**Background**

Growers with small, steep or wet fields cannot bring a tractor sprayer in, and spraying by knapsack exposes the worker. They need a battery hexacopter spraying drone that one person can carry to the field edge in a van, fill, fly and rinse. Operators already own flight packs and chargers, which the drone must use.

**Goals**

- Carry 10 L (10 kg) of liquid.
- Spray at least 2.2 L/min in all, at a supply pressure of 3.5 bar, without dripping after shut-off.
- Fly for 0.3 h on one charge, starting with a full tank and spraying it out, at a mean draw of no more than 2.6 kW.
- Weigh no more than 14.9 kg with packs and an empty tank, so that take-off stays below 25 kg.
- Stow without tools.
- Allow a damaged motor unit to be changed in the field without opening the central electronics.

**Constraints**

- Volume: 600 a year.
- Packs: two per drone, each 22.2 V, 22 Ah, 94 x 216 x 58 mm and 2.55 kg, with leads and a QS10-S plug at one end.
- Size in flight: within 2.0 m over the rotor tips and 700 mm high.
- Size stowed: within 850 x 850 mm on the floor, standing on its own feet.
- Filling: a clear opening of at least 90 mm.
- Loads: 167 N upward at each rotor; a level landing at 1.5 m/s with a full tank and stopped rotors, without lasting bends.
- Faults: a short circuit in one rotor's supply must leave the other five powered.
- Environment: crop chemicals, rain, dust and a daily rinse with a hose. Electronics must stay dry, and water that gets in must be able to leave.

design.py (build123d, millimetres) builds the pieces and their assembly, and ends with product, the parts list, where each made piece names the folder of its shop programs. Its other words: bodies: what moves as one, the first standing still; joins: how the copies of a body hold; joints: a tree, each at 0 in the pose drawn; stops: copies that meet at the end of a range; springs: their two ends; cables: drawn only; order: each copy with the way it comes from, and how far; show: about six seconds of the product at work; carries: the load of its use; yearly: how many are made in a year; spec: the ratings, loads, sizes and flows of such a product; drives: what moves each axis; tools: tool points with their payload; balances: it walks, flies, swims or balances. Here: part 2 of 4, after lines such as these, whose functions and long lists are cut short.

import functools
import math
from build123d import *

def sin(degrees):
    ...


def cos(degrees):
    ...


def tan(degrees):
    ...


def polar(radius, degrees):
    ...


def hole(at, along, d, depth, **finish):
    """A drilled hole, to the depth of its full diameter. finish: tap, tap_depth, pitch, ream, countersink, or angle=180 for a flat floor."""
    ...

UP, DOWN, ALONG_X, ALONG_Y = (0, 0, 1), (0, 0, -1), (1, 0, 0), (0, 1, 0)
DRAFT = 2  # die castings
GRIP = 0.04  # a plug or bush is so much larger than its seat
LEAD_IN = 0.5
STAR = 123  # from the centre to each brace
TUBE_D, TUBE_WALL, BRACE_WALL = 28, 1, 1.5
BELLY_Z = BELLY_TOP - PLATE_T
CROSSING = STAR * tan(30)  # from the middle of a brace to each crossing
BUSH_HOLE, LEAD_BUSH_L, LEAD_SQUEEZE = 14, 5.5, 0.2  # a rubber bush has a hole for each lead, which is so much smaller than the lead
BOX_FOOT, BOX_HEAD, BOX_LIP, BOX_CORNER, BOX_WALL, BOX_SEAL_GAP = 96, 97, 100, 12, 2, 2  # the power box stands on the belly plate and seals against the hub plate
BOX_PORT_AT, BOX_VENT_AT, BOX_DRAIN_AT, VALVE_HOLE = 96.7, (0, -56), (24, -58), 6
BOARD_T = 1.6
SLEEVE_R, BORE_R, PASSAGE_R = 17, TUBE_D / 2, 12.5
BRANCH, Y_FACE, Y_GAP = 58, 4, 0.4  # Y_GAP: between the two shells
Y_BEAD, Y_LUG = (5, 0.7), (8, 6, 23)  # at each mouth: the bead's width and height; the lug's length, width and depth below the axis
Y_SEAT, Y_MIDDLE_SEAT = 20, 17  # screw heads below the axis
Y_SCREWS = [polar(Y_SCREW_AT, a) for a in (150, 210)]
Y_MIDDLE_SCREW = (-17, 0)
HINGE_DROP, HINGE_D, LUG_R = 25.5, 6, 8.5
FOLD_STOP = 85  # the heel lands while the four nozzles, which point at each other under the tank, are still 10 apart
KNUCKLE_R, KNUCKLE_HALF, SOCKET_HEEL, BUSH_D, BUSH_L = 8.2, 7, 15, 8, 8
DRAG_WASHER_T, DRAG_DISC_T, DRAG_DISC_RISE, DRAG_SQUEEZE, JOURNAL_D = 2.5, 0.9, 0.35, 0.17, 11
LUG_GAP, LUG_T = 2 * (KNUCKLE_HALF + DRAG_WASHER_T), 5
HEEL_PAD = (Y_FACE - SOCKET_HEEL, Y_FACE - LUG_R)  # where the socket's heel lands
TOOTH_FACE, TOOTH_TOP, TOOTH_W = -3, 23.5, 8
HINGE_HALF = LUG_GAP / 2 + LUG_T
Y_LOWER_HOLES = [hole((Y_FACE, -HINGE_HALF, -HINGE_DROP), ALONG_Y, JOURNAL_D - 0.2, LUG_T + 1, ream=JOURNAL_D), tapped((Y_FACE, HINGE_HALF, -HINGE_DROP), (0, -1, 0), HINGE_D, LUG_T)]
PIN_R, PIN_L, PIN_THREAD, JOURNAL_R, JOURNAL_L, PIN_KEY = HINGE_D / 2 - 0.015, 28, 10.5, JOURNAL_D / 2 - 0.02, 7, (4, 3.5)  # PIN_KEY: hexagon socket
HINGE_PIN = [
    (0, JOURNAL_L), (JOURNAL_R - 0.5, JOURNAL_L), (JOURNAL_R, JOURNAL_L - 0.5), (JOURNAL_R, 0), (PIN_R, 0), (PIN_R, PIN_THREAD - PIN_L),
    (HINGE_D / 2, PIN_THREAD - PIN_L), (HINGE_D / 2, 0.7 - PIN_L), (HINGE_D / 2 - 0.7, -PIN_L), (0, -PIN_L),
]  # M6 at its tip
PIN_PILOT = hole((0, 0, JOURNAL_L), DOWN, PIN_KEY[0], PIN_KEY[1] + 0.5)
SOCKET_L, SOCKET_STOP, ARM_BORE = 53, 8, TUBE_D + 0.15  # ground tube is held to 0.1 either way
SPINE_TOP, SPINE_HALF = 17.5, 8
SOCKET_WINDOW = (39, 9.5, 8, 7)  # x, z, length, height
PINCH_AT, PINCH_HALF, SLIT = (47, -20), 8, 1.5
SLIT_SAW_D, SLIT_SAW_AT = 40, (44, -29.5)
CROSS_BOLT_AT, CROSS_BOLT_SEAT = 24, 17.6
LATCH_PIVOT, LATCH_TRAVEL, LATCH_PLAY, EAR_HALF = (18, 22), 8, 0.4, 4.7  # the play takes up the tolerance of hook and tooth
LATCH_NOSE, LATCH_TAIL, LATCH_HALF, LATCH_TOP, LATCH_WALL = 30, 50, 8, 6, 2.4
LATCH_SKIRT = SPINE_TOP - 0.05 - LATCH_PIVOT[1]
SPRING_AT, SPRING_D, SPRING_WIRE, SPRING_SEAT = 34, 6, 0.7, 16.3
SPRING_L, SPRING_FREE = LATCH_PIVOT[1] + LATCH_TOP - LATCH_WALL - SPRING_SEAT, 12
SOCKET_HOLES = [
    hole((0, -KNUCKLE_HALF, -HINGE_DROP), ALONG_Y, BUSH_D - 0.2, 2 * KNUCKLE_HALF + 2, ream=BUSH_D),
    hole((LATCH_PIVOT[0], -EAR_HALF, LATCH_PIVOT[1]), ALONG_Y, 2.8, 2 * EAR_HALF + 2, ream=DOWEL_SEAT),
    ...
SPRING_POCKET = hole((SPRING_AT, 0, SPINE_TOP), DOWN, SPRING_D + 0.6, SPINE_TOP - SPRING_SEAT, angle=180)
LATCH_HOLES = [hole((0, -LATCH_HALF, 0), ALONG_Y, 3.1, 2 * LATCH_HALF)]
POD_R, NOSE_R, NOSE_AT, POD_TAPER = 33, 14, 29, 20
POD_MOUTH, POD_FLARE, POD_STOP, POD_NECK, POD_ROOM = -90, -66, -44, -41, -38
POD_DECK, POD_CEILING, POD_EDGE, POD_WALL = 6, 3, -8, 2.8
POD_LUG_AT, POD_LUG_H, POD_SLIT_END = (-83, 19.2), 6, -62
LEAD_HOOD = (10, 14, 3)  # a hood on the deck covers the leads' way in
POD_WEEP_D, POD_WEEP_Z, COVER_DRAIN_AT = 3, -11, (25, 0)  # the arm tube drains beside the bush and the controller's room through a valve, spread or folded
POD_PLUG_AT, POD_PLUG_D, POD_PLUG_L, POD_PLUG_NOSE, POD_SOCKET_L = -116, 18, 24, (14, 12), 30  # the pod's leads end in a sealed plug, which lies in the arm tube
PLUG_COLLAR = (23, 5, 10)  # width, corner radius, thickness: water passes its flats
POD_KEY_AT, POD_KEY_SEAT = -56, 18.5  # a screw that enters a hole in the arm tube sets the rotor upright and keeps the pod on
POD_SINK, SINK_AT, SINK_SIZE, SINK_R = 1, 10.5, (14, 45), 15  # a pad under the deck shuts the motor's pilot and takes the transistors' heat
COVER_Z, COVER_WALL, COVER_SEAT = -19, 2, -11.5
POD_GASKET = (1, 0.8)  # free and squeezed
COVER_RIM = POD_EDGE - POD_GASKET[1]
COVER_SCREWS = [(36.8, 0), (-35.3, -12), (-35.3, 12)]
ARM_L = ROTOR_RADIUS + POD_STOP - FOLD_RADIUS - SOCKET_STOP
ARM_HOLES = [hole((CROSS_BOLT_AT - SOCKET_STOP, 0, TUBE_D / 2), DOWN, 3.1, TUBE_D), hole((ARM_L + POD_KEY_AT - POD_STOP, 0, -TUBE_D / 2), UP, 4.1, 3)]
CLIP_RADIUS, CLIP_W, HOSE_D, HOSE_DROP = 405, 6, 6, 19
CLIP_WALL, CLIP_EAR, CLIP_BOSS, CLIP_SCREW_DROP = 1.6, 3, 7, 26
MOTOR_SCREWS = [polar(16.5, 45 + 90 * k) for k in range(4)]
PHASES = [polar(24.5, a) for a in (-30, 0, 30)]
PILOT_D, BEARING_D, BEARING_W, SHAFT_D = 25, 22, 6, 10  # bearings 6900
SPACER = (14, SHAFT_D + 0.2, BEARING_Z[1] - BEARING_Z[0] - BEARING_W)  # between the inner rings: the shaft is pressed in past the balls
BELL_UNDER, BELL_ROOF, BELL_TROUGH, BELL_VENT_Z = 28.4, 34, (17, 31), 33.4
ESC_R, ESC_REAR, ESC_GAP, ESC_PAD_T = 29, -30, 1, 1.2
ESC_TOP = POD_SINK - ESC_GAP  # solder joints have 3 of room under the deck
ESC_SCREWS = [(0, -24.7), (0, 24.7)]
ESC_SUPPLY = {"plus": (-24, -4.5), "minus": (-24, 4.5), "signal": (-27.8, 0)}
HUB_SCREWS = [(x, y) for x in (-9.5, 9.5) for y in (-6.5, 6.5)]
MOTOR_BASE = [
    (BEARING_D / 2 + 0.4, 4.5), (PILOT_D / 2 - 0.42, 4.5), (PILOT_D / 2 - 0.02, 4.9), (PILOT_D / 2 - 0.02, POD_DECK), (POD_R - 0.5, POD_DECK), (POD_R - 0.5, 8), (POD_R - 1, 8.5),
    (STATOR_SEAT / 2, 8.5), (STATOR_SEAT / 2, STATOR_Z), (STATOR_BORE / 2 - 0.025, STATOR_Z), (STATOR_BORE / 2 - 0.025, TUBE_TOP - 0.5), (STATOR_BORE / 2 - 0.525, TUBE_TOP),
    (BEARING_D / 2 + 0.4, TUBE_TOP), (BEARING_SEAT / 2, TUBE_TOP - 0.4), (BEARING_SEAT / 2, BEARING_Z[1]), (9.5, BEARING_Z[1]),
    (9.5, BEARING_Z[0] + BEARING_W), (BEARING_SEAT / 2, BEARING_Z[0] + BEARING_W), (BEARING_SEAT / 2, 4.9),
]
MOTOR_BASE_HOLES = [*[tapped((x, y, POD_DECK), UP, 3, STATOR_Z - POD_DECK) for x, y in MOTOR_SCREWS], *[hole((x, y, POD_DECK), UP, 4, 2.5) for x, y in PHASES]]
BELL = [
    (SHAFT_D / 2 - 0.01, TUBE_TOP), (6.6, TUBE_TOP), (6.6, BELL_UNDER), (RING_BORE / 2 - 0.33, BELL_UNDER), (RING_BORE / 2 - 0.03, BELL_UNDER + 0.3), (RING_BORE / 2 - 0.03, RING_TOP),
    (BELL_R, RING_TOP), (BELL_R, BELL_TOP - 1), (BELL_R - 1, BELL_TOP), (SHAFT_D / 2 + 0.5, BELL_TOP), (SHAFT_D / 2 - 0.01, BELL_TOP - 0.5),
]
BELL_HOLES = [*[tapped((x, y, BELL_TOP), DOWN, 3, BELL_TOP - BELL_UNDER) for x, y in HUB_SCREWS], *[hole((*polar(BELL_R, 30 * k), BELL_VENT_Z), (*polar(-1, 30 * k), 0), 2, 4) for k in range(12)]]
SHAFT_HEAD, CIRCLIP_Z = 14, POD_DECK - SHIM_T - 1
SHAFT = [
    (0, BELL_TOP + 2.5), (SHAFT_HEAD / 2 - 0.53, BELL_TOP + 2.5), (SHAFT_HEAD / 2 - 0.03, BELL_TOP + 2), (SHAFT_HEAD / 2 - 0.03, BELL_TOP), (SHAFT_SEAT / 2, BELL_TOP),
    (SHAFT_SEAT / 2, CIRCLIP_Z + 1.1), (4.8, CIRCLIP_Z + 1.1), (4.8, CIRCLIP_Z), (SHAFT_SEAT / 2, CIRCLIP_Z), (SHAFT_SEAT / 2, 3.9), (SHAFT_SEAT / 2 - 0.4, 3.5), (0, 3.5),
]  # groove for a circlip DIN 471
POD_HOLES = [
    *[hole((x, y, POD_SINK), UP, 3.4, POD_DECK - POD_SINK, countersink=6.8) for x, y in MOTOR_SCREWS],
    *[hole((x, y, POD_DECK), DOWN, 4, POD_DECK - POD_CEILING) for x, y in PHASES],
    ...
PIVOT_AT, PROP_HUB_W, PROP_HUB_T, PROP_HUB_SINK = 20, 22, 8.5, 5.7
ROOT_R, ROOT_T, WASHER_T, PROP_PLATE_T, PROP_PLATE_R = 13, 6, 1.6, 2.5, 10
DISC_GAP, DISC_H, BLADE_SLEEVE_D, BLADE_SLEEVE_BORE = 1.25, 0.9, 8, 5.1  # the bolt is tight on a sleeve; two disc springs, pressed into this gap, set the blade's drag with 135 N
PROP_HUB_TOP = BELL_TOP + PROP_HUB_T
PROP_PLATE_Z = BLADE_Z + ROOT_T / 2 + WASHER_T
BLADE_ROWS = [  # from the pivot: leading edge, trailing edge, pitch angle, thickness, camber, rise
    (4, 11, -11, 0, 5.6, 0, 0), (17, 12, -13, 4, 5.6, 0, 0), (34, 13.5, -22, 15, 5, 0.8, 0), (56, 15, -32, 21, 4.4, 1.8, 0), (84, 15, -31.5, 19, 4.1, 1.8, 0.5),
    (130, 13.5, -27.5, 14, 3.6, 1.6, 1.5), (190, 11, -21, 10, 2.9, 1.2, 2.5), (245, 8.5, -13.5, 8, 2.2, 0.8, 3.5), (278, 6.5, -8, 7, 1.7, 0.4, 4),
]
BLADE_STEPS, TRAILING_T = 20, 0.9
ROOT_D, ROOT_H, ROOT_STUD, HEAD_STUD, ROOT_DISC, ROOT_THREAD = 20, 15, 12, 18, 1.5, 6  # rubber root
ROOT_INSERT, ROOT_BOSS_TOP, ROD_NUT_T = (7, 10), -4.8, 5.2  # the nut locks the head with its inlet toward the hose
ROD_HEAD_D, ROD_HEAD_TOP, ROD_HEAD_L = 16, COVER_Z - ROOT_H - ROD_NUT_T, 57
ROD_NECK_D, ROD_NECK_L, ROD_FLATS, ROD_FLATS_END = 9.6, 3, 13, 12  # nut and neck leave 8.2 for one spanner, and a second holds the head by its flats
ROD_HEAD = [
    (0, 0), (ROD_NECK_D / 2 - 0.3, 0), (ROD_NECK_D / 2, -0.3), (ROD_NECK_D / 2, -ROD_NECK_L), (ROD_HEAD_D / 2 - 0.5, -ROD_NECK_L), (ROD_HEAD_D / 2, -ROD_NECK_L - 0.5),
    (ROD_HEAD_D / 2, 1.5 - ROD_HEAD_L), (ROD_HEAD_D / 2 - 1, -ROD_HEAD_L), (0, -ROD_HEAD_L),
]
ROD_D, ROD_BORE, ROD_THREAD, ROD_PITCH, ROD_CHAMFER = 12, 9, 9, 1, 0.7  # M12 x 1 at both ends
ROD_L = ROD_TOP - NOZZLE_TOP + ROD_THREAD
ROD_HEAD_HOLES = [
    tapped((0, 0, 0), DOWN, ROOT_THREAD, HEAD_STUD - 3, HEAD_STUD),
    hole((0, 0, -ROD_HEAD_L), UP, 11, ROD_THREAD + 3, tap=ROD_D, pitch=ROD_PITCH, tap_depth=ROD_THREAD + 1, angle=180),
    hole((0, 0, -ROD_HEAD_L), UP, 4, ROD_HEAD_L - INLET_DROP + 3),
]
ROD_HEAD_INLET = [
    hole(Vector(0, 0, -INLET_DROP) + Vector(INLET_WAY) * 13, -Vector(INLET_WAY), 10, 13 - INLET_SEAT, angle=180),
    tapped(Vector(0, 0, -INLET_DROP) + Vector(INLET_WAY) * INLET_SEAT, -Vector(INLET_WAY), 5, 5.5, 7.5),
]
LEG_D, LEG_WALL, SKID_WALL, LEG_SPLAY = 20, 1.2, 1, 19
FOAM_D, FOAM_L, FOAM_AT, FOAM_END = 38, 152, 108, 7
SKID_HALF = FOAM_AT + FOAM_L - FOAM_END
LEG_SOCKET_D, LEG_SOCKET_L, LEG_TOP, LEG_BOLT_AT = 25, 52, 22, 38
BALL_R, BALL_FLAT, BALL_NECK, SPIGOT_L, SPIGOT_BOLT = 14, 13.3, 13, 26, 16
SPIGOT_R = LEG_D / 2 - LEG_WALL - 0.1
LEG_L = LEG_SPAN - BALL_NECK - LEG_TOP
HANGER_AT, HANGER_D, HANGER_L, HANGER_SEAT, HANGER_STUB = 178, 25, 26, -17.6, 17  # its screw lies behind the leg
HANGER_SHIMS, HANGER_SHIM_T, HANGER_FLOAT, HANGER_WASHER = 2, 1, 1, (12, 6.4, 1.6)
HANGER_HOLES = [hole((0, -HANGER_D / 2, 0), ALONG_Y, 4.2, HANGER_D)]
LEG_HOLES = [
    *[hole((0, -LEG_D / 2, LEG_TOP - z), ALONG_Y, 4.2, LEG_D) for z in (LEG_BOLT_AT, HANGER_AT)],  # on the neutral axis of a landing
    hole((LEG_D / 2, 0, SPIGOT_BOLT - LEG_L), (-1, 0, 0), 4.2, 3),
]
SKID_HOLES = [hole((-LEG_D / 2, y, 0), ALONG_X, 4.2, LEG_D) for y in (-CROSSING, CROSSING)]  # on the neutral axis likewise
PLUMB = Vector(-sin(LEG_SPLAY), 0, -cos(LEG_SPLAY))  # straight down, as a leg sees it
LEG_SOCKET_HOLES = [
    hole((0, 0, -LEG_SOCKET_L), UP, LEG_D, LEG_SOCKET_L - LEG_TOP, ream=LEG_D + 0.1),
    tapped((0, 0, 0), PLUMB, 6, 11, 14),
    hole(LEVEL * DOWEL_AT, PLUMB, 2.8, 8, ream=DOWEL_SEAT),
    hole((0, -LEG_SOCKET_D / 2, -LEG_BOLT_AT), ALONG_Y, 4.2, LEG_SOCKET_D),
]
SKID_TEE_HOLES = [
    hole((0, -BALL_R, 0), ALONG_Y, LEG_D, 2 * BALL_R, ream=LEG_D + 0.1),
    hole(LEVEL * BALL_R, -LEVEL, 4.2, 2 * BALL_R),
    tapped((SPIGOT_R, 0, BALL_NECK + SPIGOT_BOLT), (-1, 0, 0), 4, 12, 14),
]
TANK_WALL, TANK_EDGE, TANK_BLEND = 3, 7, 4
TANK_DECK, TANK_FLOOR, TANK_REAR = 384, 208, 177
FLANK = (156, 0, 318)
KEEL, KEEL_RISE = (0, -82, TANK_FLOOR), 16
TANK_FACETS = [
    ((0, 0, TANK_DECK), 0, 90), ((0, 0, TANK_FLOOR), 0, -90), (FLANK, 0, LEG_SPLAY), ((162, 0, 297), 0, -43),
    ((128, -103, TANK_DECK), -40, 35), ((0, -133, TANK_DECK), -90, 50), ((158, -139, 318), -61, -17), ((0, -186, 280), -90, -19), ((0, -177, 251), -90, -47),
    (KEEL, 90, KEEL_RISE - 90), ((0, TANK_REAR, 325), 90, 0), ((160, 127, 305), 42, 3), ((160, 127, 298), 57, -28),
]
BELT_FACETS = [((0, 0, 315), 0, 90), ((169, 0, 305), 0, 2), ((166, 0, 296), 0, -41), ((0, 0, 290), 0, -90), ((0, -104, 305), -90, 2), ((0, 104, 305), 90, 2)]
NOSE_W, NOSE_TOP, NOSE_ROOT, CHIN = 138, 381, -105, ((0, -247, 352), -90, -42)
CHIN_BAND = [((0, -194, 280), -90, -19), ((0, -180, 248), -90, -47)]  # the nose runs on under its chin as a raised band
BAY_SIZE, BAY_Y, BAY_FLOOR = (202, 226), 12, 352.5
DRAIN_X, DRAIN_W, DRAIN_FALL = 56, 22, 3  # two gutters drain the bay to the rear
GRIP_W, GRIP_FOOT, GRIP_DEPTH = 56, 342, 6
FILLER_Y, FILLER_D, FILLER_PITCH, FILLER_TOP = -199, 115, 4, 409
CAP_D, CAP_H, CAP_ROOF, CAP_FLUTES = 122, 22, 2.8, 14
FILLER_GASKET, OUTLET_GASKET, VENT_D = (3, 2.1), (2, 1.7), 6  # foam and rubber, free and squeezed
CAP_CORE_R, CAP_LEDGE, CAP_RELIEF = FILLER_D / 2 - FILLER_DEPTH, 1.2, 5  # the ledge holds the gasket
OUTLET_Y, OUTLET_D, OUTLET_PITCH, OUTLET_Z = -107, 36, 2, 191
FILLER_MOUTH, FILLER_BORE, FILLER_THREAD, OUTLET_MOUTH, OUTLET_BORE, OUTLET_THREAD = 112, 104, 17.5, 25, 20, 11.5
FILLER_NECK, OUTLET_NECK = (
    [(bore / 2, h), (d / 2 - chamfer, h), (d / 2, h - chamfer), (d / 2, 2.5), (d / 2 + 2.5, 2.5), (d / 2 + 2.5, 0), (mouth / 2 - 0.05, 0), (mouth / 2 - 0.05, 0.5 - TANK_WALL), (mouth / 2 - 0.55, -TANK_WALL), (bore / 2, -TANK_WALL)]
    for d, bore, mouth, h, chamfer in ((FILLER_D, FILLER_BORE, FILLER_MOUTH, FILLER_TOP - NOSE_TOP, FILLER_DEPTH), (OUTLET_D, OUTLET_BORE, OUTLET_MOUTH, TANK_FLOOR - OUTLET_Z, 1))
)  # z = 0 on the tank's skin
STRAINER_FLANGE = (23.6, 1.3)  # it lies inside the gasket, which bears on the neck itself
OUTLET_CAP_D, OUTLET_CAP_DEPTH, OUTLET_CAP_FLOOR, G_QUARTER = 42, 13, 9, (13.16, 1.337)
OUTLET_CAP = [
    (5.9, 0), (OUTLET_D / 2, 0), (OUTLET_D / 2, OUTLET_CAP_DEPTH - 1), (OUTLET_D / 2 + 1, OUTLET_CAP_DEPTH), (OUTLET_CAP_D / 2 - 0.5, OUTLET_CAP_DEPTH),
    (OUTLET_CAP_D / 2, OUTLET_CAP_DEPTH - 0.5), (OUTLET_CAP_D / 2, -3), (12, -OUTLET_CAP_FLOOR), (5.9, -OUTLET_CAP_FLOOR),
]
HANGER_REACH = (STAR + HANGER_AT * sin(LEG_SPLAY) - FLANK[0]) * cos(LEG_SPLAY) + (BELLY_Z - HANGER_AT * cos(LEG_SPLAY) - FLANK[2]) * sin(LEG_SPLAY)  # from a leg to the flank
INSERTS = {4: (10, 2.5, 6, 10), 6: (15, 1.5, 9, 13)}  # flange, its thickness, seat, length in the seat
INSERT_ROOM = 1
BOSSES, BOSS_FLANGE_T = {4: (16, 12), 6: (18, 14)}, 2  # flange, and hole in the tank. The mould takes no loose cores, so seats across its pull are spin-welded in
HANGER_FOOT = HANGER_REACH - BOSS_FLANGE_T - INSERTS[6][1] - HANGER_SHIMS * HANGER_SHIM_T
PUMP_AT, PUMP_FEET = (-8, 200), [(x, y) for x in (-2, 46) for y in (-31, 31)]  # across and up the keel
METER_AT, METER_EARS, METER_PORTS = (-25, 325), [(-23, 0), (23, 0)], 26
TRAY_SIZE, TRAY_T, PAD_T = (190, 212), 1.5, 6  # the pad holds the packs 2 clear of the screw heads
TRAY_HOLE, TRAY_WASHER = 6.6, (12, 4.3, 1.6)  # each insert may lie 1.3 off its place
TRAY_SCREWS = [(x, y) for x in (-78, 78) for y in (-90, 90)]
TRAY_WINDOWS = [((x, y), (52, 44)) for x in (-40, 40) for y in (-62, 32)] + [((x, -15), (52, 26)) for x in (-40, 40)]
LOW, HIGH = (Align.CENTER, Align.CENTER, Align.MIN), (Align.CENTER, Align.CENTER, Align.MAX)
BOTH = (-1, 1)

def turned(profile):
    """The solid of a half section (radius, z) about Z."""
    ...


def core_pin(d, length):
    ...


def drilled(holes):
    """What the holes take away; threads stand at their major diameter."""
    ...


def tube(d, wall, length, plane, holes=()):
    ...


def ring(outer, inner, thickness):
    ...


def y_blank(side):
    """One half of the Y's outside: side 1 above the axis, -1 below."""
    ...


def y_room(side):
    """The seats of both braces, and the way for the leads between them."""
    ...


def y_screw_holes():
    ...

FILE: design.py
@functools.cache
def y_lower_casting():
    with BuildPart() as lugs:
        with BuildSketch(Plane.XZ):
            with BuildLine():
                heel = (Y_FACE - LUG_R * cos(35), -HINGE_DROP - LUG_R * sin(35))
                Polyline(heel, (heel[0] - 24 * tan(35), heel[1] + 24), (Y_FACE, heel[1] + 24), (Y_FACE, LUG_R - HINGE_DROP))
                ThreePointArc((Y_FACE, LUG_R - HINGE_DROP), (Y_FACE + LUG_R, -HINGE_DROP), heel)
            make_face()
        extrude(amount=HINGE_HALF + 2, both=True)
        with BuildSketch(Plane.YZ):
            with Locations(*[(s * (HINGE_HALF - LUG_T / 2), -HINGE_DROP + 5.5) for s in BOTH]):
                Trapezoid(LUG_T + 1.4, 30, 89, rotation=180)
        extrude(amount=20, both=True, mode=Mode.INTERSECT)
    with BuildPart() as shell:
        add(y_blank(-1))
        add(lugs.part)
        with Locations(*[(x, y, -Y_SEAT) for x, y in Y_SCREWS]):
            Cone(4.4, 5.4, 8, align=LOW)
        with BuildSketch(Plane.XY.offset(-Y_LUG[2])):
            with PolarLocations(BRANCH - Y_LUG[0] / 2 - 2, 2, 150, 120):
                RectangleRounded(*Y_LUG[:2], 2)
        extrude(amount=Y_LUG[2] - BORE_R, taper=-DRAFT)
        with Locations((*Y_MIDDLE_SCREW, -Y_MIDDLE_SEAT)):
            Cone(4.4, 5, 4, align=LOW)
        with BuildSketch(Plane.XY.offset(KNUCKLE_R - HINGE_DROP)):
            with Locations((sum(HEEL_PAD) / 2, 0)):
                Rectangle(HEEL_PAD[1] - HEEL_PAD[0], LUG_GAP + 2)
        extrude(amount=3, taper=-3)
        add(y_room(-1), mode=Mode.SUBTRACT)
        with Locations((*Y_MIDDLE_SCREW, -Y_GAP / 2)):  # the middle screw draws the shells solid here
            Cone(4.1, 4, Y_GAP, align=LOW)
        add(y_screw_holes(), mode=Mode.SUBTRACT)
    return shell.part


def make_y_lower():
    with BuildPart() as shell:
        add(y_lower_casting())
        with BuildSketch(Plane.XY.offset(KNUCKLE_R - HINGE_DROP)):  # the lugs are milled flat for friction washer and nut
            Rectangle(32, 2 * HINGE_HALF + 4)
            with Locations(*[(0, s * (HINGE_HALF - LUG_T / 2)) for s in BOTH]):
                Rectangle(32, LUG_T, mode=Mode.SUBTRACT)
        extrude(amount=-2 * LUG_R - 1, mode=Mode.SUBTRACT)
        add(drilled(Y_LOWER_HOLES), mode=Mode.SUBTRACT)
    return shell.part


def socket_windows():
    x, z, length, height = SOCKET_WINDOW
    with BuildPart() as windows:
        with BuildSketch(Plane.XZ):
            with Locations((x, z)):
                RectangleRounded(length - 1, height - 1, 2)
        extrude(amount=SLEEVE_R + 1, taper=-3, both=True)
    return windows.part


@functools.cache
def socket_blank():
    """The outside of the arm socket, which parts on the arm's upright plane."""
    px, pz = LATCH_PIVOT
    with BuildPart() as blank:
        Cylinder(SLEEVE_R, SOCKET_L, rotation=(0, 90, 0), align=LOW)
        with BuildSketch(Plane.XZ):  # the spine that the latch rocks on
            Polygon((-2, 8), (SOCKET_L + 2, 8), (SOCKET_L + 2, SPINE_TOP), (-2, SPINE_TOP), align=None)
        extrude(amount=SPINE_HALF, taper=1, both=True)
        with BuildSketch(Plane.XZ):  # the pinch lug
            with Locations((PINCH_AT[0], PINCH_AT[1] + 4)):
                SlotCenterToCenter(8, 10, rotation=90)
        extrude(amount=PINCH_HALF, taper=DRAFT, both=True)
        with BuildSketch(Plane.XZ):  # the cross bolt's seat
            Polygon((-2, -CROSS_BOLT_SEAT), (CROSS_BOLT_AT + 3.5, -CROSS_BOLT_SEAT), (CROSS_BOLT_AT + 4.5, -13), (-2, -13), align=None)
        extrude(amount=KNUCKLE_HALF, taper=1, both=True)
        with Locations((SOCKET_L / 2, 0, 0)):
            Box(SOCKET_L, 80, 80, mode=Mode.INTERSECT)
        with BuildSketch(Plane.XZ) as ear:  # the latch's pivot
            Polygon((px - 6, 16), (px + 12, 16), (px + 9, pz - 1), (px + 2, pz + 3.2), (px - 3.5, pz + 3.2), align=None)
            fillet(ear.vertices().group_by(Axis.Y)[-1], 3)
        extrude(amount=EAR_HALF, taper=DRAFT, both=True)
        with BuildSketch(Plane.XZ):  # the knuckle, whose heel meets the Y when the arm hangs
            with BuildLine():
                top, foot = (0, KNUCKLE_R - HINGE_DROP), (0, -HINGE_DROP - SOCKET_HEEL)
                back = (-KNUCKLE_R * sin(FOLD_STOP), KNUCKLE_R * cos(FOLD_STOP) - HINGE_DROP)
                RadiusArc(top, back, -KNUCKLE_R)
                Polyline(back, (back[0] - (back[1] - foot[1]) / tan(FOLD_STOP), foot[1]), foot, (KNUCKLE_R, -HINGE_DROP - 3.5), (KNUCKLE_R, top[1]), top)
            make_face()
        extrude(amount=KNUCKLE_HALF, taper=1, both=True)
        for side in BOTH:  # the heel is cored from both sides
            with Locations(Location((-KNUCKLE_R / 2 + 0.5, side * 2, -HINGE_DROP - SOCKET_HEEL + 5.5), (-90 * side, 0, 0))):
                Cone(1.4, 1.8, KNUCKLE_HALF, align=LOW, mode=Mode.SUBTRACT)
        with BuildSketch(Plane.XZ):  # its rib
            Polygon((1, foot[1] + 3), (19, top[1]), (1, top[1]), align=None)
        extrude(amount=2.5, taper=DRAFT, both=True)
        add(socket_windows(), mode=Mode.SUBTRACT)
    return blank.part


def socket_passage():
    return Rot(0, 90, 0) * turned([(0, 0), (PASSAGE_R, 0), (PASSAGE_R - 0.45, SOCKET_STOP), (0, SOCKET_STOP)])


def make_arm_socket():
    with BuildPart() as socket:
        add(socket_blank())
        add(socket_passage(), mode=Mode.SUBTRACT)
        bore = [(0, SOCKET_STOP), (ARM_BORE / 2, SOCKET_STOP), (ARM_BORE / 2, SOCKET_L - LEAD_IN), (ARM_BORE / 2 + LEAD_IN, SOCKET_L), (0, SOCKET_L)]
        add(Rot(0, 90, 0) * turned(bore), mode=Mode.SUBTRACT)
        with Locations((SLIT_SAW_AT[0], 0, SLIT_SAW_AT[1])):
            Cylinder(SLIT_SAW_D / 2, SLIT, rotation=(90, 0, 0), mode=Mode.SUBTRACT)
        add(drilled([*SOCKET_HOLES, SPRING_POCKET]), mode=Mode.SUBTRACT)
    return socket.part


def make_hinge_pin():  # screwed into the far lug until the drag is right, and locked there by a nut
    with BuildPart() as pin:
        add(turned(HINGE_PIN))
        add(drilled([PIN_PILOT]), mode=Mode.SUBTRACT)
        with BuildSketch(Plane.XY.offset(JOURNAL_L)):
            RegularPolygon(PIN_KEY[0] / 2 + 0.02, 6, major_radius=False)
        extrude(amount=-PIN_KEY[1], mode=Mode.SUBTRACT)
    return pin.part


def latch_channel():
    """The hollow under the latch: its front wall is the hook."""
    hook = TOOTH_FACE - Y_FACE - LATCH_PIVOT[0] - LATCH_PLAY
    roof = LATCH_TOP - LATCH_WALL
    with BuildPart() as channel:
        with BuildSketch(Plane.XY.offset(-8)):
            with Locations((hook - 8 * tan(1), 0)):
                Rectangle(LATCH_TAIL - hook + 4, 2 * (LATCH_HALF - LATCH_WALL), align=(Align.MIN, Align.CENTER))
        extrude(amount=8 + roof, taper=1)
        split(bisect_by=Plane((LATCH_TAIL - 22, 0, roof), z_dir=(sin(3), 0, cos(3))), keep=Keep.BOTTOM)
        with Locations((SPRING_AT - LATCH_PIVOT[0], 0, roof)):  # centres the spring
            Cone(1.9, 2.1, 2, align=HIGH, mode=Mode.SUBTRACT)
    return channel.part


def latch_underside():
    """What lies under the skirt, which stands on the spine at both ends of the travel."""
    front, end = -LATCH_NOSE - 1, LATCH_TAIL + 1
    edge = [(front, 1), (front + 3, -1.5), (-19, -1.5), (-15, LATCH_SKIRT), (0.3, LATCH_SKIRT), (end, LATCH_SKIRT + (end - 0.3) * tan(LATCH_TRAVEL))]
    with BuildPart() as under:
        with BuildSketch(Plane.XZ):
            Polygon((-100, 1), *edge, (100, edge[-1][1]), (100, -50), (-100, -50), align=None)
        extrude(amount=50, both=True)
    return under.part


@functools.cache
def latch_moulding():
    with BuildPart() as latch:
        with BuildSketch(Plane.XY.offset(LATCH_SKIRT)):
            with Locations(((LATCH_TAIL - LATCH_NOSE) / 2, 0)):
                RectangleRounded(LATCH_NOSE + LATCH_TAIL, 2 * LATCH_HALF, 3)
        extrude(amount=LATCH_TOP - LATCH_SKIRT, taper=1)
        split(bisect_by=Plane((LATCH_TAIL - 22, 0, LATCH_TOP), z_dir=(sin(3), 0, cos(3))), keep=Keep.BOTTOM)
        add(latch_underside(), mode=Mode.SUBTRACT)
        chamfer([e for e in latch.faces().sort_by(Axis.Z)[-1].edges() + latch.faces().filter_by(lambda f: 0.99 < f.normal_at().Z < 0.9999)[0].edges() if abs(e.center().X - LATCH_TAIL + 22) > 0.1], 1)
        add(latch_channel(), mode=Mode.SUBTRACT)
    return latch.part


def make_latch():
    with BuildPart() as latch:
        add(latch_moulding())
        add(drilled(LATCH_HOLES), mode=Mode.SUBTRACT)
    return latch.part


def make_latch_spring():
    return ring(SPRING_D, SPRING_D - 2 * SPRING_WIRE, SPRING_L)


# ---------------------------------------------------------------- arm and pod
def make_arm_tube():
    return tube(TUBE_D, TUBE_WALL, ARM_L, Plane.YZ, ARM_HOLES)


def pod_outline(inset, rear, z):
    """The pod from above: a round body, a nose, and flanks that run in toward the arm."""
    r, nose, bearing = POD_R - inset, NOSE_R - inset, math.degrees(math.acos((POD_R - NOSE_R) / NOSE_AT))
    tip = Vector(NOSE_AT, 0) + Vector(polar(nose, bearing))
    corner = (rear, (r + rear * sin(POD_TAPER)) / cos(POD_TAPER))
    with BuildSketch(Plane.XY.offset(z)) as outline:
        with BuildLine():
            Line(tip, polar(r, bearing))
            RadiusArc(polar(r, bearing), polar(r, 90 + POD_TAPER), -r)
            Line(polar(r, 90 + POD_TAPER), corner)
            mirror(about=Plane.XZ)
            ThreePointArc(tip, (NOSE_AT + nose, 0), (tip.X, -tip.Y))
            Line(corner, (rear, -corner[1]))
        make_face()
        fillet(outline.vertices().group_by(Axis.X)[0], 2)
    return outline.sketch


@functools.cache
def pod_room():
    """The controller's room, open below, with the bosses that stand in it."""
    with BuildPart() as room:
        loft([pod_outline(POD_WALL, POD_ROOM, POD_EDGE), pod_outline(POD_WALL + 0.6, POD_ROOM + 0.6, POD_CEILING)])
        with Locations(*[(x, y, POD_EDGE) for x, y in COVER_SCREWS]):
            Cone(3.4, 4, POD_CEILING - POD_EDGE, align=LOW, mode=Mode.SUBTRACT)
        with Locations(*[(x, y, ESC_TOP) for x, y in ESC_SCREWS]):
            Cone(3.2, 3.5, POD_CEILING - ESC_TOP, align=LOW, mode=Mode.SUBTRACT)
        with BuildSketch(Plane.XY.offset(POD_SINK)):
            Circle(SINK_R)
            with Locations((SINK_AT, 0)):
                RectangleRounded(*SINK_SIZE, 3)
            with Locations(*MOTOR_SCREWS):
                Circle(4.6)
        extrude(amount=POD_CEILING - POD_SINK, mode=Mode.SUBTRACT)
    return room.part


@functools.cache
def pod_blank():
    with BuildPart() as pod:
        sleeve = [(0, POD_MOUTH), (SLEEVE_R, POD_MOUTH), (SLEEVE_R + 0.6, POD_MOUTH + 0.6), (SLEEVE_R + 0.6, POD_MOUTH + 14), (SLEEVE_R - 0.4, POD_MOUTH + 15), (SLEEVE_R - 0.4, POD_FLARE),
                  (SLEEVE_R + 1.6, POD_STOP - 1), (SLEEVE_R - 1, POD_NECK - 0.8), (0, POD_NECK + 0.2)]
        add(Rot(0, 90, 0) * turned(sleeve))
        loft([pod_outline(0.3, POD_STOP - 1.7, POD_EDGE), pod_outline(0, POD_STOP - 2, 0), pod_outline(0.3, POD_STOP - 1.7, POD_DECK)], ruled=True)
        with BuildSketch():  # pinch lugs
            with Locations((POD_LUG_AT[0], 0)):
                RectangleRounded(11, 2 * POD_LUG_AT[1] + 7.6, 3)
        extrude(amount=POD_LUG_H, taper=3, both=True)
        with BuildSketch(Plane.XY.offset(POD_DECK)):
            with Locations((POD_NECK + 1, 0)):
                RectangleRounded(*LEAD_HOOD[:2], 2)
        extrude(amount=LEAD_HOOD[2], taper=3)
        with Locations((POD_KEY_AT, 0, -POD_KEY_SEAT)):
            Cone(4.2, 4.5, 4, align=LOW)
        add(pod_room(), mode=Mode.SUBTRACT)
    return pod.part


def pod_lead_hole():
    return Rot(0, 90, 0) * turned([(0, POD_STOP), (BUSH_HOLE / 2, POD_STOP), (BUSH_HOLE / 2 - 0.4, POD_ROOM + 1), (0, POD_ROOM + 1)])


def pod_weep_hole():
    return Pos(0, 0, POD_WEEP_Z) * Rot(0, 90, 0) * turned([(0, POD_STOP), (POD_WEEP_D / 2, POD_STOP), (POD_WEEP_D / 2 - 0.15, POD_NECK), (0, POD_NECK)])


def make_motor_pod():
    with BuildPart() as pod:
        add(pod_blank())
        bore = [(0, POD_MOUTH), (ARM_BORE / 2 + LEAD_IN, POD_MOUTH), (ARM_BORE / 2, POD_MOUTH + LEAD_IN), (ARM_BORE / 2, POD_STOP), (0, POD_STOP)]
        add(Rot(0, 90, 0) * turned(bore), mode=Mode.SUBTRACT)
        add([pod_lead_hole(), pod_weep_hole()], mode=Mode.SUBTRACT)
        with Locations((0, 0, POD_CEILING)):
            Cylinder(PILOT_D / 2, POD_DECK - POD_CEILING, align=LOW, mode=Mode.SUBTRACT)
        with Locations((POD_SLIT_END, 0, 0)):
            Box(40, 60, SLIT, align=(Align.MAX, Align.CENTER, Align.CENTER), mode=Mode.SUBTRACT)
        add(drilled(POD_HOLES), mode=Mode.SUBTRACT)
    return pod.part


def cover_form(wall):
    rows = [(0.3, POD_NECK + 0.5, COVER_RIM), (1.2, POD_NECK + 0.8, COVER_Z + 4 + 0.3 * wall), (4.2, POD_NECK + 1.4, COVER_Z + wall)]
    with BuildPart() as form:
        loft([pod_outline(inset + wall * (1, 1, 0.5)[k], rear + wall, z) for k, (inset, rear, z) in enumerate(rows)], ruled=True)
    return form.part


@functools.cache
def cover_room():
    with BuildPart() as room:
        add(cover_form(COVER_WALL))
        with Locations(*[(x, y, COVER_Z) for x, y in COVER_SCREWS]):
            Cone(4.8, 4.5, COVER_RIM - COVER_Z, align=LOW, mode=Mode.SUBTRACT)
        with Locations((0, 0, COVER_Z)):
            Cone(6.25, 6, COVER_RIM - COVER_Z, align=LOW, mode=Mode.SUBTRACT)
    return room.part


def cover_pins():
    """The screws' ways, the drain valve's hole, and the blind hole for a nozzle rod's insert."""
    r, depth = ROOT_INSERT[0] / 2, ROOT_STUD + 0.6
    screws = turned([(0, COVER_Z), (3.15, COVER_Z), (3, COVER_SEAT), (1.7, COVER_SEAT), (1.6, POD_EDGE), (0, POD_EDGE)])
    drain = Pos(*COVER_DRAIN_AT, COVER_Z) * core_pin(VALVE_HOLE, COVER_WALL)
    return [*[Pos(x, y) * screws for x, y in COVER_SCREWS], drain, turned([(0, COVER_Z), (r - 0.05, COVER_Z), (r - 0.2, COVER_Z + depth), (0, COVER_Z + depth)])]


def make_pod_cover():
    with BuildPart() as cover:
        add(cover_form(0))
        add(cover_room(), mode=Mode.SUBTRACT)
        with Locations(*[(x, y, COVER_RIM) for x, y in COVER_SCREWS]):  # the screws draw these collars solid, which sets the gasket's squeeze
            Cylinder(2.7, POD_GASKET[1], align=LOW)
        with Locations((0, 0, COVER_RIM)):
            Cone(6, 5.9, ROOT_BOSS_TOP - COVER_RIM, align=LOW)
        add(cover_pins(), mode=Mode.SUBTRACT)
    return cover.part


def make_pod_gasket():
    with BuildPart() as gasket:
        extrude(pod_outline(0.3, POD_NECK - 0.2, 0), amount=POD_GASKET[0], dir=UP)
        extrude(pod_outline(POD_WALL, POD_ROOM - 0.4, 0), amount=POD_GASKET[0], dir=UP, mode=Mode.SUBTRACT)
    return gasket.part


def make_plug_collar():  # keeps the pod's plug from rattling in the arm tube
    width, corner, thickness = PLUG_COLLAR
    with BuildPart() as collar:
        with BuildSketch():
            RectangleRounded(width, width, corner)
            Circle(POD_PLUG_D / 2 - 0.5, mode=Mode.SUBTRACT)
        extrude(amount=thickness)
    return collar.part


def clip_pins():
    """The screw's clearance hole and its pilot hole, as the pins that form them."""
    return [Location((0, 0, -CLIP_SCREW_DROP), (-90 * s, 0, 0)) * turned([(0, 0.6), (d / 2, 0.6), (d / 2 + 0.5, 60), (0, 60)]) for s, d in zip(BOTH, (2.4, 1.65))]


def make_hose_clip():
    with BuildPart() as clip:
        with BuildSketch(Plane.YZ):
            Circle(TUBE_D / 2 + CLIP_WALL)
            with Locations((0, 1 - HOSE_DROP)):
                RectangleRounded(HOSE_D + 2 * CLIP_WALL, 10, 1.5)
            with Locations(((CLIP_BOSS - CLIP_EAR) / 2, -CLIP_SCREW_DROP)):
                RectangleRounded(CLIP_BOSS + CLIP_EAR, 7.4, 1)
            Circle(TUBE_D / 2, mode=Mode.SUBTRACT)
            with Locations((0, -HOSE_DROP)):
                Circle(HOSE_D / 2 + 0.1, mode=Mode.SUBTRACT)
                Rectangle(1.2, 24, mode=Mode.SUBTRACT)
        extrude(amount=CLIP_W / 2, both=True)
        add(clip_pins(), mode=Mode.SUBTRACT)
    return clip.part


# ---------------------------------------------------------------- motor, controller and propeller
def make_motor_base():
    with BuildPart() as base:
        add(turned(MOTOR_BASE))
        add(drilled(MOTOR_BASE_HOLES), mode=Mode.SUBTRACT)
    return base.part


def make_motor_bell():
    with BuildPart() as bell:
        add(turned(BELL))
        with BuildSketch(Plane.XY.offset(BELL_UNDER)):  # room for the windings
            Circle(BELL_TROUGH[1])
            Circle(BELL_TROUGH[0], mode=Mode.SUBTRACT)
        extrude(amount=BELL_ROOF - BELL_UNDER, mode=Mode.SUBTRACT)
        add(drilled(BELL_HOLES), mode=Mode.SUBTRACT)
    return bell.part


def make_motor_shaft():
    return turned(SHAFT)


def make_bearing_spacer():
    return ring(*SPACER)

def make_motor_controller():  # fitted with its parts facing down
    flank, corner = polar(ESC_R, 90 + POD_TAPER), (ESC_REAR, (ESC_R + ESC_REAR * sin(POD_TAPER)) / cos(POD_TAPER))
    with BuildPart() as board:
        with BuildSketch():
            with BuildLine():
                ThreePointArc((flank[0], -flank[1]), (ESC_R, 0), flank)
                Polyline(flank, corner, (corner[0], -corner[1]), (flank[0], -flank[1]))
            make_face()
            with Locations(*ESC_SCREWS):
                Circle(1.6, mode=Mode.SUBTRACT)
            with Locations(ESC_SUPPLY["plus"], ESC_SUPPLY["minus"], *PHASES):
                Circle(1.5, mode=Mode.SUBTRACT)
        extrude(amount=BOARD_T)
    return board.part


def make_thermal_pad():
    with BuildPart() as pad:
        with BuildSketch():
            with Locations((SINK_AT, 0)):
                RectangleRounded(*SINK_SIZE, 3)
        extrude(amount=ESC_PAD_T)
    return pad.part


def make_prop_hub():
    with BuildPart() as hub:
        with BuildSketch():
            SlotCenterToCenter(2 * PIVOT_AT, PROP_HUB_W)
            Circle(SHAFT_HEAD / 2, mode=Mode.SUBTRACT)
        extrude(amount=PROP_HUB_T)
        with Locations(*[(x, y, PROP_HUB_T) for x, y in HUB_SCREWS]):
            CounterBoreHole(1.7, 3, PROP_HUB_SINK)
        with Locations((-PIVOT_AT, 0, PROP_HUB_T), (PIVOT_AT, 0, PROP_HUB_T)):
            Hole(2.5)  # M5
    return hub.part


def make_prop_plate():
    with BuildPart() as plate:
        with BuildSketch() as outline:
            Rectangle(2 * PIVOT_AT, 14)
            with Locations((-PIVOT_AT, 0), (PIVOT_AT, 0)):
                Circle(PROP_PLATE_R)
            fillet(outline.vertices().filter_by(lambda v: 6 < abs(v.Y) < 8), 8)
            with Locations((-PIVOT_AT, 0), (PIVOT_AT, 0)):
                Circle(2.6, mode=Mode.SUBTRACT)
        extrude(amount=PROP_PLATE_T)
    return plate.part


def make_blade_sleeve():
    return ring(BLADE_SLEEVE_D, BLADE_SLEEVE_BORE, PROP_PLATE_Z - PROP_HUB_TOP)


def blade_stations():
    """The blade's rows at even steps, on a smooth curve through the given ones."""
    rates = [[(v - u) / (b[0] - a[0]) for u, v in zip(a, b)] for a, b in zip(BLADE_ROWS, BLADE_ROWS[1:])]
    slopes = [rates[0], *([2 * p * q / (p + q) if p * q > 0 else 0 for p, q in zip(a, b)] for a, b in zip(rates, rates[1:])), rates[-1]]
    rows = []
    for step in range(BLADE_STEPS + 1):
        x = BLADE_ROWS[0][0] + (BLADE_ROWS[-1][0] - BLADE_ROWS[0][0]) * step / BLADE_STEPS
        k = max(i for i, row in enumerate(BLADE_ROWS[:-1]) if row[0] <= x)
        h = BLADE_ROWS[k + 1][0] - BLADE_ROWS[k][0]
        t = (x - BLADE_ROWS[k][0]) / h
        rows.append([(1 + 2 * t) * (1 - t) ** 2 * a + t * t * (3 - 2 * t) * b + h * t * (1 - t) * ((1 - t) * p - t * q) for a, b, p, q in zip(*BLADE_ROWS[k:k + 2], *slopes[k:k + 2])])
    return rows


def blade_point(row, hand, along, side=0):
    """A point of a section: along is 0 at the leading edge and 1 at the trailing edge; side is 1 on top, -1 below; hand is 1 for a rotor that turns anticlockwise."""
    x, front, back, pitch, thickness, camber, rise = row
    y = front + (back - front) * along
    half = math.sqrt(along) * (1.3 * (thickness - 0.6 * TRAILING_T) * (1 - along) + TRAILING_T / 2)
    return Vector(x, hand * y, rise + y * tan(pitch) + (4 * camber * along * (1 - along) + side * half) / cos(pitch))


def blade_section(row, hand):
    points = [blade_point(row, hand, (k / 7) ** 2, math.copysign(1, k)) for k in range(-7, 8)]
    return Face(Wire([Edge.make_spline(points, parameters=list(range(len(points)))), Edge.make_line(points[-1], points[0])]))


def blade_eye():
    half = ROOT_T / 2
    return turned([(0, -half), (ROOT_R - 0.6, -half), (ROOT_R - 0.1, 0.5 - half), (ROOT_R, 0), (ROOT_R - 0.1, half - 0.5), (ROOT_R - 0.6, half), (0, half)])


@functools.cache
def blade(hand):
    with BuildPart() as wing:
        loft([blade_section(row, hand) for row in blade_stations()])
        add(Rot(0, 0, 180) * blade_eye())
        Cylinder(BLADE_SLEEVE_D / 2 + 0.12, 2 * ROOT_T, mode=Mode.SUBTRACT)
    return wing.part


def make_blade_ccw():
    return blade(1)


def make_blade_cw():
    return blade(-1)


# ---------------------------------------------------------------- nozzle rod
def make_rod_head():
    with BuildPart() as head:
        add(turned(ROD_HEAD))
        with BuildSketch():
            Rectangle(ROD_HEAD_D + 2, ROD_HEAD_D + 2)
            Rectangle(ROD_HEAD_D + 2, ROD_FLATS, mode=Mode.SUBTRACT)
        extrude(amount=-ROD_FLATS_END, mode=Mode.SUBTRACT)
        add(drilled(ROD_HEAD_HOLES + ROD_HEAD_INLET), mode=Mode.SUBTRACT)
    return head.part


def make_nozzle_rod():
    with BuildPart() as rod:
        add(tube(ROD_D, (ROD_D - ROD_BORE) / 2, -ROD_L, Plane.XY))
        chamfer(rod.edges().filter_by(GeomType.CIRCLE).group_by(SortBy.RADIUS)[-1], ROD_CHAMFER)
    return rod.part


# ---------------------------------------------------------------- landing gear
def make_leg():
    return tube(LEG_D, LEG_WALL, -LEG_L, Plane.XY, LEG_HOLES)


def make_skid():
    return tube(LEG_D, SKID_WALL, 2 * SKID_HALF, Plane.XZ.offset(-SKID_HALF), SKID_HOLES)


def make_leg_socket():
    with BuildPart() as socket:
        with Locations((0, 0, -LEG_SOCKET_L)):
            Cylinder(LEG_SOCKET_D / 2, LEG_SOCKET_L + 10, align=LOW)
        split(bisect_by=Plane((0, 0, 0), z_dir=PLUMB))
        add(drilled(LEG_SOCKET_HOLES), mode=Mode.SUBTRACT)
    return socket.part


def make_skid_tee():
    top = BALL_NECK + SPIGOT_L
    neck, foot = (LEG_D / 2, math.sqrt(BALL_R**2 - (LEG_D / 2) ** 2)), (math.sqrt(BALL_R**2 - BALL_FLAT**2), -BALL_FLAT)
    with BuildPart() as tee:
        with BuildSketch(Plane.XZ):
            with BuildLine():
                Polyline(foot, (0, -BALL_FLAT), (0, top), (SPIGOT_R - 1, top), (SPIGOT_R, top - 1), (SPIGOT_R, BALL_NECK), (LEG_D / 2, BALL_NECK), neck)
                ThreePointArc(neck, (BALL_R, 0), foot)
            make_face()
        revolve(axis=Axis.Z)
        add(drilled(SKID_TEE_HOLES), mode=Mode.SUBTRACT)
    return tee.part


def make_skid_sleeve():
    with BuildPart() as sleeve:
        Cylinder(FOAM_D / 2, FOAM_L, align=LOW)
        fillet(sleeve.edges().filter_by(GeomType.CIRCLE), 6)
        Cylinder(LEG_D / 2 - 0.2, FOAM_L - FOAM_END, align=LOW, mode=Mode.SUBTRACT)
    return sleeve.part


def hanger_bore():
    r, half = LEG_D / 2 + 0.05, HANGER_L / 2
    return turned([(0, -half), (r + 0.15, -half), (r, 0), (r + 0.15, half), (0, half)])


def hanger_oval(height, start, end, draft):
    """A tapered prism along x, longer by the hanger's float to either side than it is high."""
    with BuildPart() as oval:
        with BuildSketch(Plane.YZ.offset(start)):
            SlotCenterToCenter(2 * HANGER_FLOAT, height)
        extrude(amount=end - start, taper=-draft)
    return oval.part


def hanger_pins():
    """The screw's slot and the way for its washer, as the two tapered pins that form them."""
    return [hanger_oval(d, HANGER_SEAT, end, 0.8) for d, end in ((HANGER_WASHER[1], -HANGER_FOOT), (HANGER_WASHER[0] + 0.5, HANGER_D / 2 + 1))]


@functools.cache
def hanger_moulding():  # the leg runs along z, the tank lies toward -x
    half = HANGER_L / 2
    with BuildPart() as hanger:
        add(turned([(0, -half), (HANGER_D / 2 - 0.3, -half), (HANGER_D / 2, 0), (HANGER_D / 2 - 0.3, half), (0, half)]))
        add(hanger_oval(HANGER_STUB, -HANGER_FOOT, -5, 0.5))
        add(hanger_bore(), mode=Mode.SUBTRACT)
        add(hanger_pins(), mode=Mode.SUBTRACT)
    return hanger.part


def make_tank_hanger():
    with BuildPart() as hanger:
        add(hanger_moulding())
        add(drilled(HANGER_HOLES), mode=Mode.SUBTRACT)
    return hanger.part


# ---------------------------------------------------------------- tank
def facet(point, bearing, rise, inset=0, side=1):
    normal = Vector(side * cos(bearing) * cos(rise), sin(bearing) * cos(rise), sin(rise))
    return Plane(Vector(side * point[0], *point[1:]) - normal * inset, z_dir=normal)


def faceted(facets, inset):
    """A block cut back to its facets, with round edges; inset takes a wall off it."""
    with BuildPart() as block:
        with Locations((0, 0, 300)):
            Box(600, 600, 400)
        for row in facets:
            for side in BOTH[abs(row[1]) == 90 or abs(row[2]) == 90:]:
                split(bisect_by=facet(*row, TANK_EDGE, side), keep=Keep.BOTTOM)
        offset(amount=TANK_EDGE - inset, kind=Kind.ARC)
    return block.part


def tank_nose(inset):
    with BuildPart() as nose:
        with BuildSketch(Plane.XY.offset(NOSE_TOP - TANK_EDGE)):
            with BuildLine():
                r = NOSE_W / 2 - TANK_EDGE
                Polyline((r, FILLER_Y), (r, NOSE_ROOT), (-r, NOSE_ROOT), (-r, FILLER_Y))
                ThreePointArc((-r, FILLER_Y), (0, FILLER_Y - r), (r, FILLER_Y))
            make_face()
        extrude(amount=TANK_FLOOR + 30 - NOSE_TOP)
        band = split(nose.part, facet(*CHIN_BAND[0], TANK_EDGE), keep=Keep.BOTTOM, mode=Mode.PRIVATE)
        split(bisect_by=facet(*CHIN, TANK_EDGE), keep=Keep.BOTTOM)
        add(band)
        split(bisect_by=facet(*CHIN_BAND[1], TANK_EDGE), keep=Keep.BOTTOM)
        offset(amount=TANK_EDGE - inset, kind=Kind.ARC)
    return nose.part


def tank_hollows(inset):
    """The battery bay with its gutters, and a finger grip in each flank."""
    with BuildPart() as bay:
        with BuildSketch(Plane.XY.offset(BAY_FLOOR + 3)):
            with Locations((0, BAY_Y)):
                RectangleRounded(BAY_SIZE[0] - 6, BAY_SIZE[1] - 6, 6)
        extrude(amount=50, taper=-3)
        offset(amount=3 + inset, kind=Kind.ARC)
    gutters = []
    for side in BOTH:
        with BuildPart() as gutter:
            with BuildSketch(Plane(Location((side * DRAIN_X, BAY_Y + BAY_SIZE[1] / 2 - 14, BAY_FLOOR + 5.6), (-DRAIN_FALL, 0, 0)))):
                Rectangle(DRAIN_W - 12, 90, align=(Align.CENTER, Align.MIN))
            extrude(amount=50, taper=-4)
            offset(amount=6 + inset, kind=Kind.ARC)
        gutters.append(gutter.part)
    grips = []
    for side in BOTH:
        flank = facet(FLANK, 0, LEG_SPLAY, GRIP_DEPTH - 16, side)
        uphill = Vector(-side * sin(LEG_SPLAY), 0, cos(LEG_SPLAY))
        with BuildPart() as grip:
            with Locations(Plane(flank.origin + uphill * ((GRIP_FOOT - FLANK[2]) / cos(LEG_SPLAY) + 8), x_dir=uphill, z_dir=flank.z_dir)):
                Box(70, GRIP_W - 24, 20, align=(Align.MIN, Align.CENTER, Align.MIN))
            offset(amount=16 + inset, kind=Kind.ARC)
        grips.append(grip.part)
    return [bay.part, *gutters, *grips]


@functools.cache
def tank_form(inset):
    """The tank's outside, or with inset the room in it."""
    with BuildPart() as form:
        add(faceted(TANK_FACETS, inset))
        for bulge in (tank_nose(inset), faceted(BELT_FACETS, inset)):
            before = form.part
            add(bulge)
            fillet(new_edges(before, bulge, combined=form.part), TANK_BLEND + inset)
        add(tank_hollows(inset), mode=Mode.SUBTRACT)
    return form.part


def keel_plane():
    """The pump's seat under the tank; z points away from the tank."""
    uphill = Vector(0, cos(KEEL_RISE), sin(KEEL_RISE))
    return Plane(Vector(KEEL) + Vector(PUMP_AT[0], 0, 0) + uphill * PUMP_AT[1], x_dir=ALONG_X, z_dir=(0, sin(KEEL_RISE), -cos(KEEL_RISE))).location


def rear_plane():
    """The flow meter's seat behind the tank."""
    return Plane((METER_AT[0], TANK_REAR, METER_AT[1]), x_dir=(-1, 0, 0), z_dir=ALONG_Y).location


def leg_frames():
    """Each leg's axis at the belly plate: z runs up the leg, x away from the tank."""
    return [Rot(0, 0, turn) * Location((STAR, y * CROSSING, BELLY_Z), (0, -LEG_SPLAY, 0)) for turn in (0, 180) for y in BOTH]


def boss_places(size):
    """Where the welded bosses sit on the tank's skin; z points outward."""
    if size == 6:
        return [leg * Location((-HANGER_REACH, 0, -HANGER_AT), (0, 90, 0)) for leg in leg_frames()]
    return [*[keel_plane() * Pos(*at) for at in PUMP_FEET], *[rear_plane() * Pos(*at) for at in METER_EARS]]


def tray_places():
    return [Pos(x, BAY_Y + y, BAY_FLOOR) for x, y in TRAY_SCREWS]


def insert_places(size):
    return tray_places() * (size == 4) + [place * Pos(0, 0, BOSS_FLANGE_T) for place in boss_places(size)]


def insert_seats(wall=0):
    """The pins that form the blind seats for the tray's inserts, or with wall the bosses that build up on them."""
    _, _, seat, length = INSERTS[4]
    with BuildPart() as pin:
        Cylinder(seat / 2 + wall, length + INSERT_ROOM + wall, align=HIGH)
        if wall:
            fillet(pin.edges().sort_by(Axis.Z)[0], wall)
    return [place * pin.part for place in tray_places()]


def tank_holes():
    """For the outlet's neck, and for the bosses."""
    bosses = [hole(place.position, -Axis.Z.located(place).direction, d, TANK_WALL + 2) for size, (_, d) in BOSSES.items() for place in boss_places(size)]
    return [hole((0, OUTLET_Y, TANK_FLOOR), UP, OUTLET_MOUTH, TANK_WALL + 2), *bosses]


def boss_profile(size):
    """From its closed end to the floor of the insert's seat; z = 0 on the tank's skin."""
    (flange, mouth), (_, _, seat, length) = BOSSES[size], INSERTS[size]
    r, floor = mouth / 2 - 0.05, BOSS_FLANGE_T - length - INSERT_ROOM
    end = floor - TANK_WALL
    return [(0, end), (r - 1, end), (r, end + 1), (r, 0), (flange / 2, 0), (flange / 2, BOSS_FLANGE_T), (seat / 2, BOSS_FLANGE_T), (seat / 2, floor), (0, floor)]


def make_tank_boss_m4():
    return turned(boss_profile(4))


def make_tank_boss_m6():
    return turned(boss_profile(6))


def tank_moulding():
    with BuildPart() as tank:
        add(tank_form(0))
        add(tank_form(TANK_WALL) - insert_seats(TANK_WALL), mode=Mode.SUBTRACT)
        add(insert_seats(), mode=Mode.SUBTRACT)
    return tank.part


def make_tank():
    with BuildPart() as tank:
        add(tank_moulding())
        with Locations((0, FILLER_Y, NOSE_TOP)):
            Cylinder(FILLER_MOUTH / 2, 2 * TANK_WALL + 1, mode=Mode.SUBTRACT)
        add(drilled(tank_holes()), mode=Mode.SUBTRACT)
    return tank.part


def make_filler_neck():  # spin-welded to the tank, whose mould has no split rings for a thread
    return turned(FILLER_NECK)


def make_outlet_neck():  # spin-welded likewise
    return turned(OUTLET_NECK)


def cap_blank():  # z = 0 under its roof
    skirt, r = CAP_ROOF - CAP_H, CAP_D / 2
    with BuildPart() as cap:
        add(turned([(0, CAP_ROOF), (r - 1.8, CAP_ROOF), (r - 0.7, CAP_ROOF - 1.2), (r, skirt), (0, skirt)]))
        with PolarLocations(r + 24 - 2, CAP_FLUTES):
            with Locations((0, 0, skirt)):
                Cone(22.7, 23.6, CAP_H, align=LOW, mode=Mode.SUBTRACT)
        Cylinder(VENT_D / 2, 2 * CAP_H, mode=Mode.SUBTRACT)  # takes the vent valve
    return cap.part


def make_filler_cap():
    skirt, r = CAP_ROOF - CAP_H, FILLER_D / 2
    with BuildPart() as cap:
        add(cap_blank())
        add(turned([(0, 0), (CAP_CORE_R, 0), (CAP_CORE_R, -CAP_LEDGE), (r, -CAP_LEDGE), (r, skirt + 0.5), (r + 0.5, skirt), (0, skirt)]), mode=Mode.SUBTRACT)  # thread 115 x 4
    return cap.part


def make_filler_gasket():
    return ring(2 * CAP_CORE_R + 0.4, FILLER_BORE - 4, FILLER_GASKET[0])


def make_outlet_cap():  # z = 0 on its floor; thread 36 x 2, port G1/4, knurled rim
    with BuildPart() as cap:
        add(turned(OUTLET_CAP))
        Cylinder(G_QUARTER[0] / 2, OUTLET_CAP_FLOOR, align=HIGH, mode=Mode.SUBTRACT)
    return cap.part


def make_outlet_gasket():
    return ring(OUTLET_D - 0.6, STRAINER_FLANGE[0] + 1.4, OUTLET_GASKET[0])


def tray_blank(thickness, screw_hole):
    with BuildPart() as tray:
        with BuildSketch():
            RectangleRounded(*TRAY_SIZE, 8)
            for at, size in TRAY_WINDOWS:
                with Locations(at):
                    RectangleRounded(*size, 8, mode=Mode.SUBTRACT)
            with Locations(*TRAY_SCREWS):
                Circle(screw_hole / 2, mode=Mode.SUBTRACT)
        extrude(amount=thickness)
    return tray.part


def make_battery_tray():
    return tray_blank(TRAY_T, TRAY_HOLE)


def make_battery_pad():
    return tray_blank(PAD_T, TRAY_WASHER[0] + 3)


# ---------------------------------------------------------------- bought pieces
@functools.cache
def screw(name):
    """A screw to its standard's sizes: the head bears on z = 0, the shank points to -z."""
    kind, size = name.split()
    d, length = map(float, size.lstrip("M").split("x"))
    shank, tip = [(0, -length), (0.38 * d, -length), (d / 2, 0.12 * d - length)], [(0, -length), (0.1 * d, -length), (d / 2, 0.8 * d - length)]
    cap = {3: 2.75, 4: 3.5, 5: 4.25, 6: 5}.get(d, 0.95 * d)
    profile, top, key = {
        "ISO4762": ([*shank, (d / 2, 0), (cap, 0), (cap, 0.9 * d), (cap - 0.08 * d, d), (0, d)], d, d - 1 + 0.5 * (d == 3)),
        "ISO7380": ([*shank, (d / 2, 0), (0.95 * d, 0), (0.95 * d, 0.1 * d), (0.75 * d, 0.38 * d), (0.42 * d, 0.55 * d), (0, 0.55 * d)], 0.55 * d, {3: 2, 4: 2.5}.get(d, d - 2)),
        "ISO10642": ([*shank, (d / 2, -0.62 * d), (1.12 * d, 0), (0, 0)], 0, 2),
        "TAPPING": ([*tip, (d / 2, 0), (cap, 0), (cap, 0.45 * d), (0.62 * d, 0.83 * d), (0, 0.83 * d)], 0.83 * d, 0.6 * d),
    }[kind]
    with BuildPart() as piece:
        add(turned(profile))
        with BuildSketch(Plane.XY.offset(top)):
            RegularPolygon(key / 2, 6, major_radius=False)
        extrude(amount=-0.4 * d, mode=Mode.SUBTRACT)
    return piece.part


@functools.cache
def lock_nut(d):
    flats, hexagon_h, height = {3: (5.5, 2.4, 4), 4: (7, 3.2, 5), 6: (10, 4, 6)}[d]
    with BuildPart() as nut:
        with BuildSketch():
            RegularPolygon(flats / 2, 6, major_radius=False)
        extrude(amount=hexagon_h)
        Cylinder(0.47 * flats, height, align=LOW)
        Cylinder(d / 2, height, align=LOW, mode=Mode.SUBTRACT)
    return nut.part


def plain_nut(flats, d, height):
    with BuildPart() as nut:
        with BuildSketch():
            RegularPolygon(flats / 2, 6, major_radius=False)
            Circle(d / 2, mode=Mode.SUBTRACT)
        extrude(amount=height)
    return nut.part


def make_circlip():
    with BuildPart() as clip:
        with BuildSketch():
            with Locations((0, 0.36)):
                Circle(6.24)
            with Locations((0, -5.5)):
                Rectangle(8.4, 5)
            Circle(8.1, mode=Mode.INTERSECT)
            Circle(4.8, mode=Mode.SUBTRACT)
            Rectangle(2.4, 10, align=(Align.CENTER, Align.MAX), mode=Mode.SUBTRACT)
            with Locations((-2.7, -6), (2.7, -6)):
                Circle(0.75, mode=Mode.SUBTRACT)
        extrude(amount=1)
    return clip.part


def make_disc_spring():  # unloaded; its inner edge lies on z = 0
    return turned([(4.1, 0), (8, DISC_H - 0.4), (8, DISC_H), (4.1, 0.4)])


def make_drag_spring():  # unloaded; its outer edge lies on z = 0
    return turned([(8, 0), (8, DRAG_DISC_T), (4.1, DRAG_DISC_T + DRAG_DISC_RISE), (4.1, DRAG_DISC_RISE)])


def make_hinge_bush():  # its end stands out of the knuckle, and centres washer or springs
    r = (BUSH_D + GRIP) / 2
    return turned([(HINGE_D / 2 + 0.01, BUSH_L), (r, BUSH_L), (r, 0.5), (r - 0.3, 0), (HINGE_D / 2 + 0.01, 0)])


def make_dowel(length):
    return turned([(0, 0), (1.2, 0), (1.5, 0.3), (1.5, length - 0.3), (1.2, length), (0, length)])


def make_box_vent():  # z = 0 under the box's floor
    r = VALVE_HOLE / 2 + 0.1
    return turned([(0, -3), (5, -3), (5.5, -2), (5.5, 0), (r, 0), (r, BOX_WALL), (r + 0.5, BOX_WALL), (r - 0.3, BOX_WALL + 2), (1.5, BOX_WALL + 2), (1.5, -1.5), (0, -1.5)])
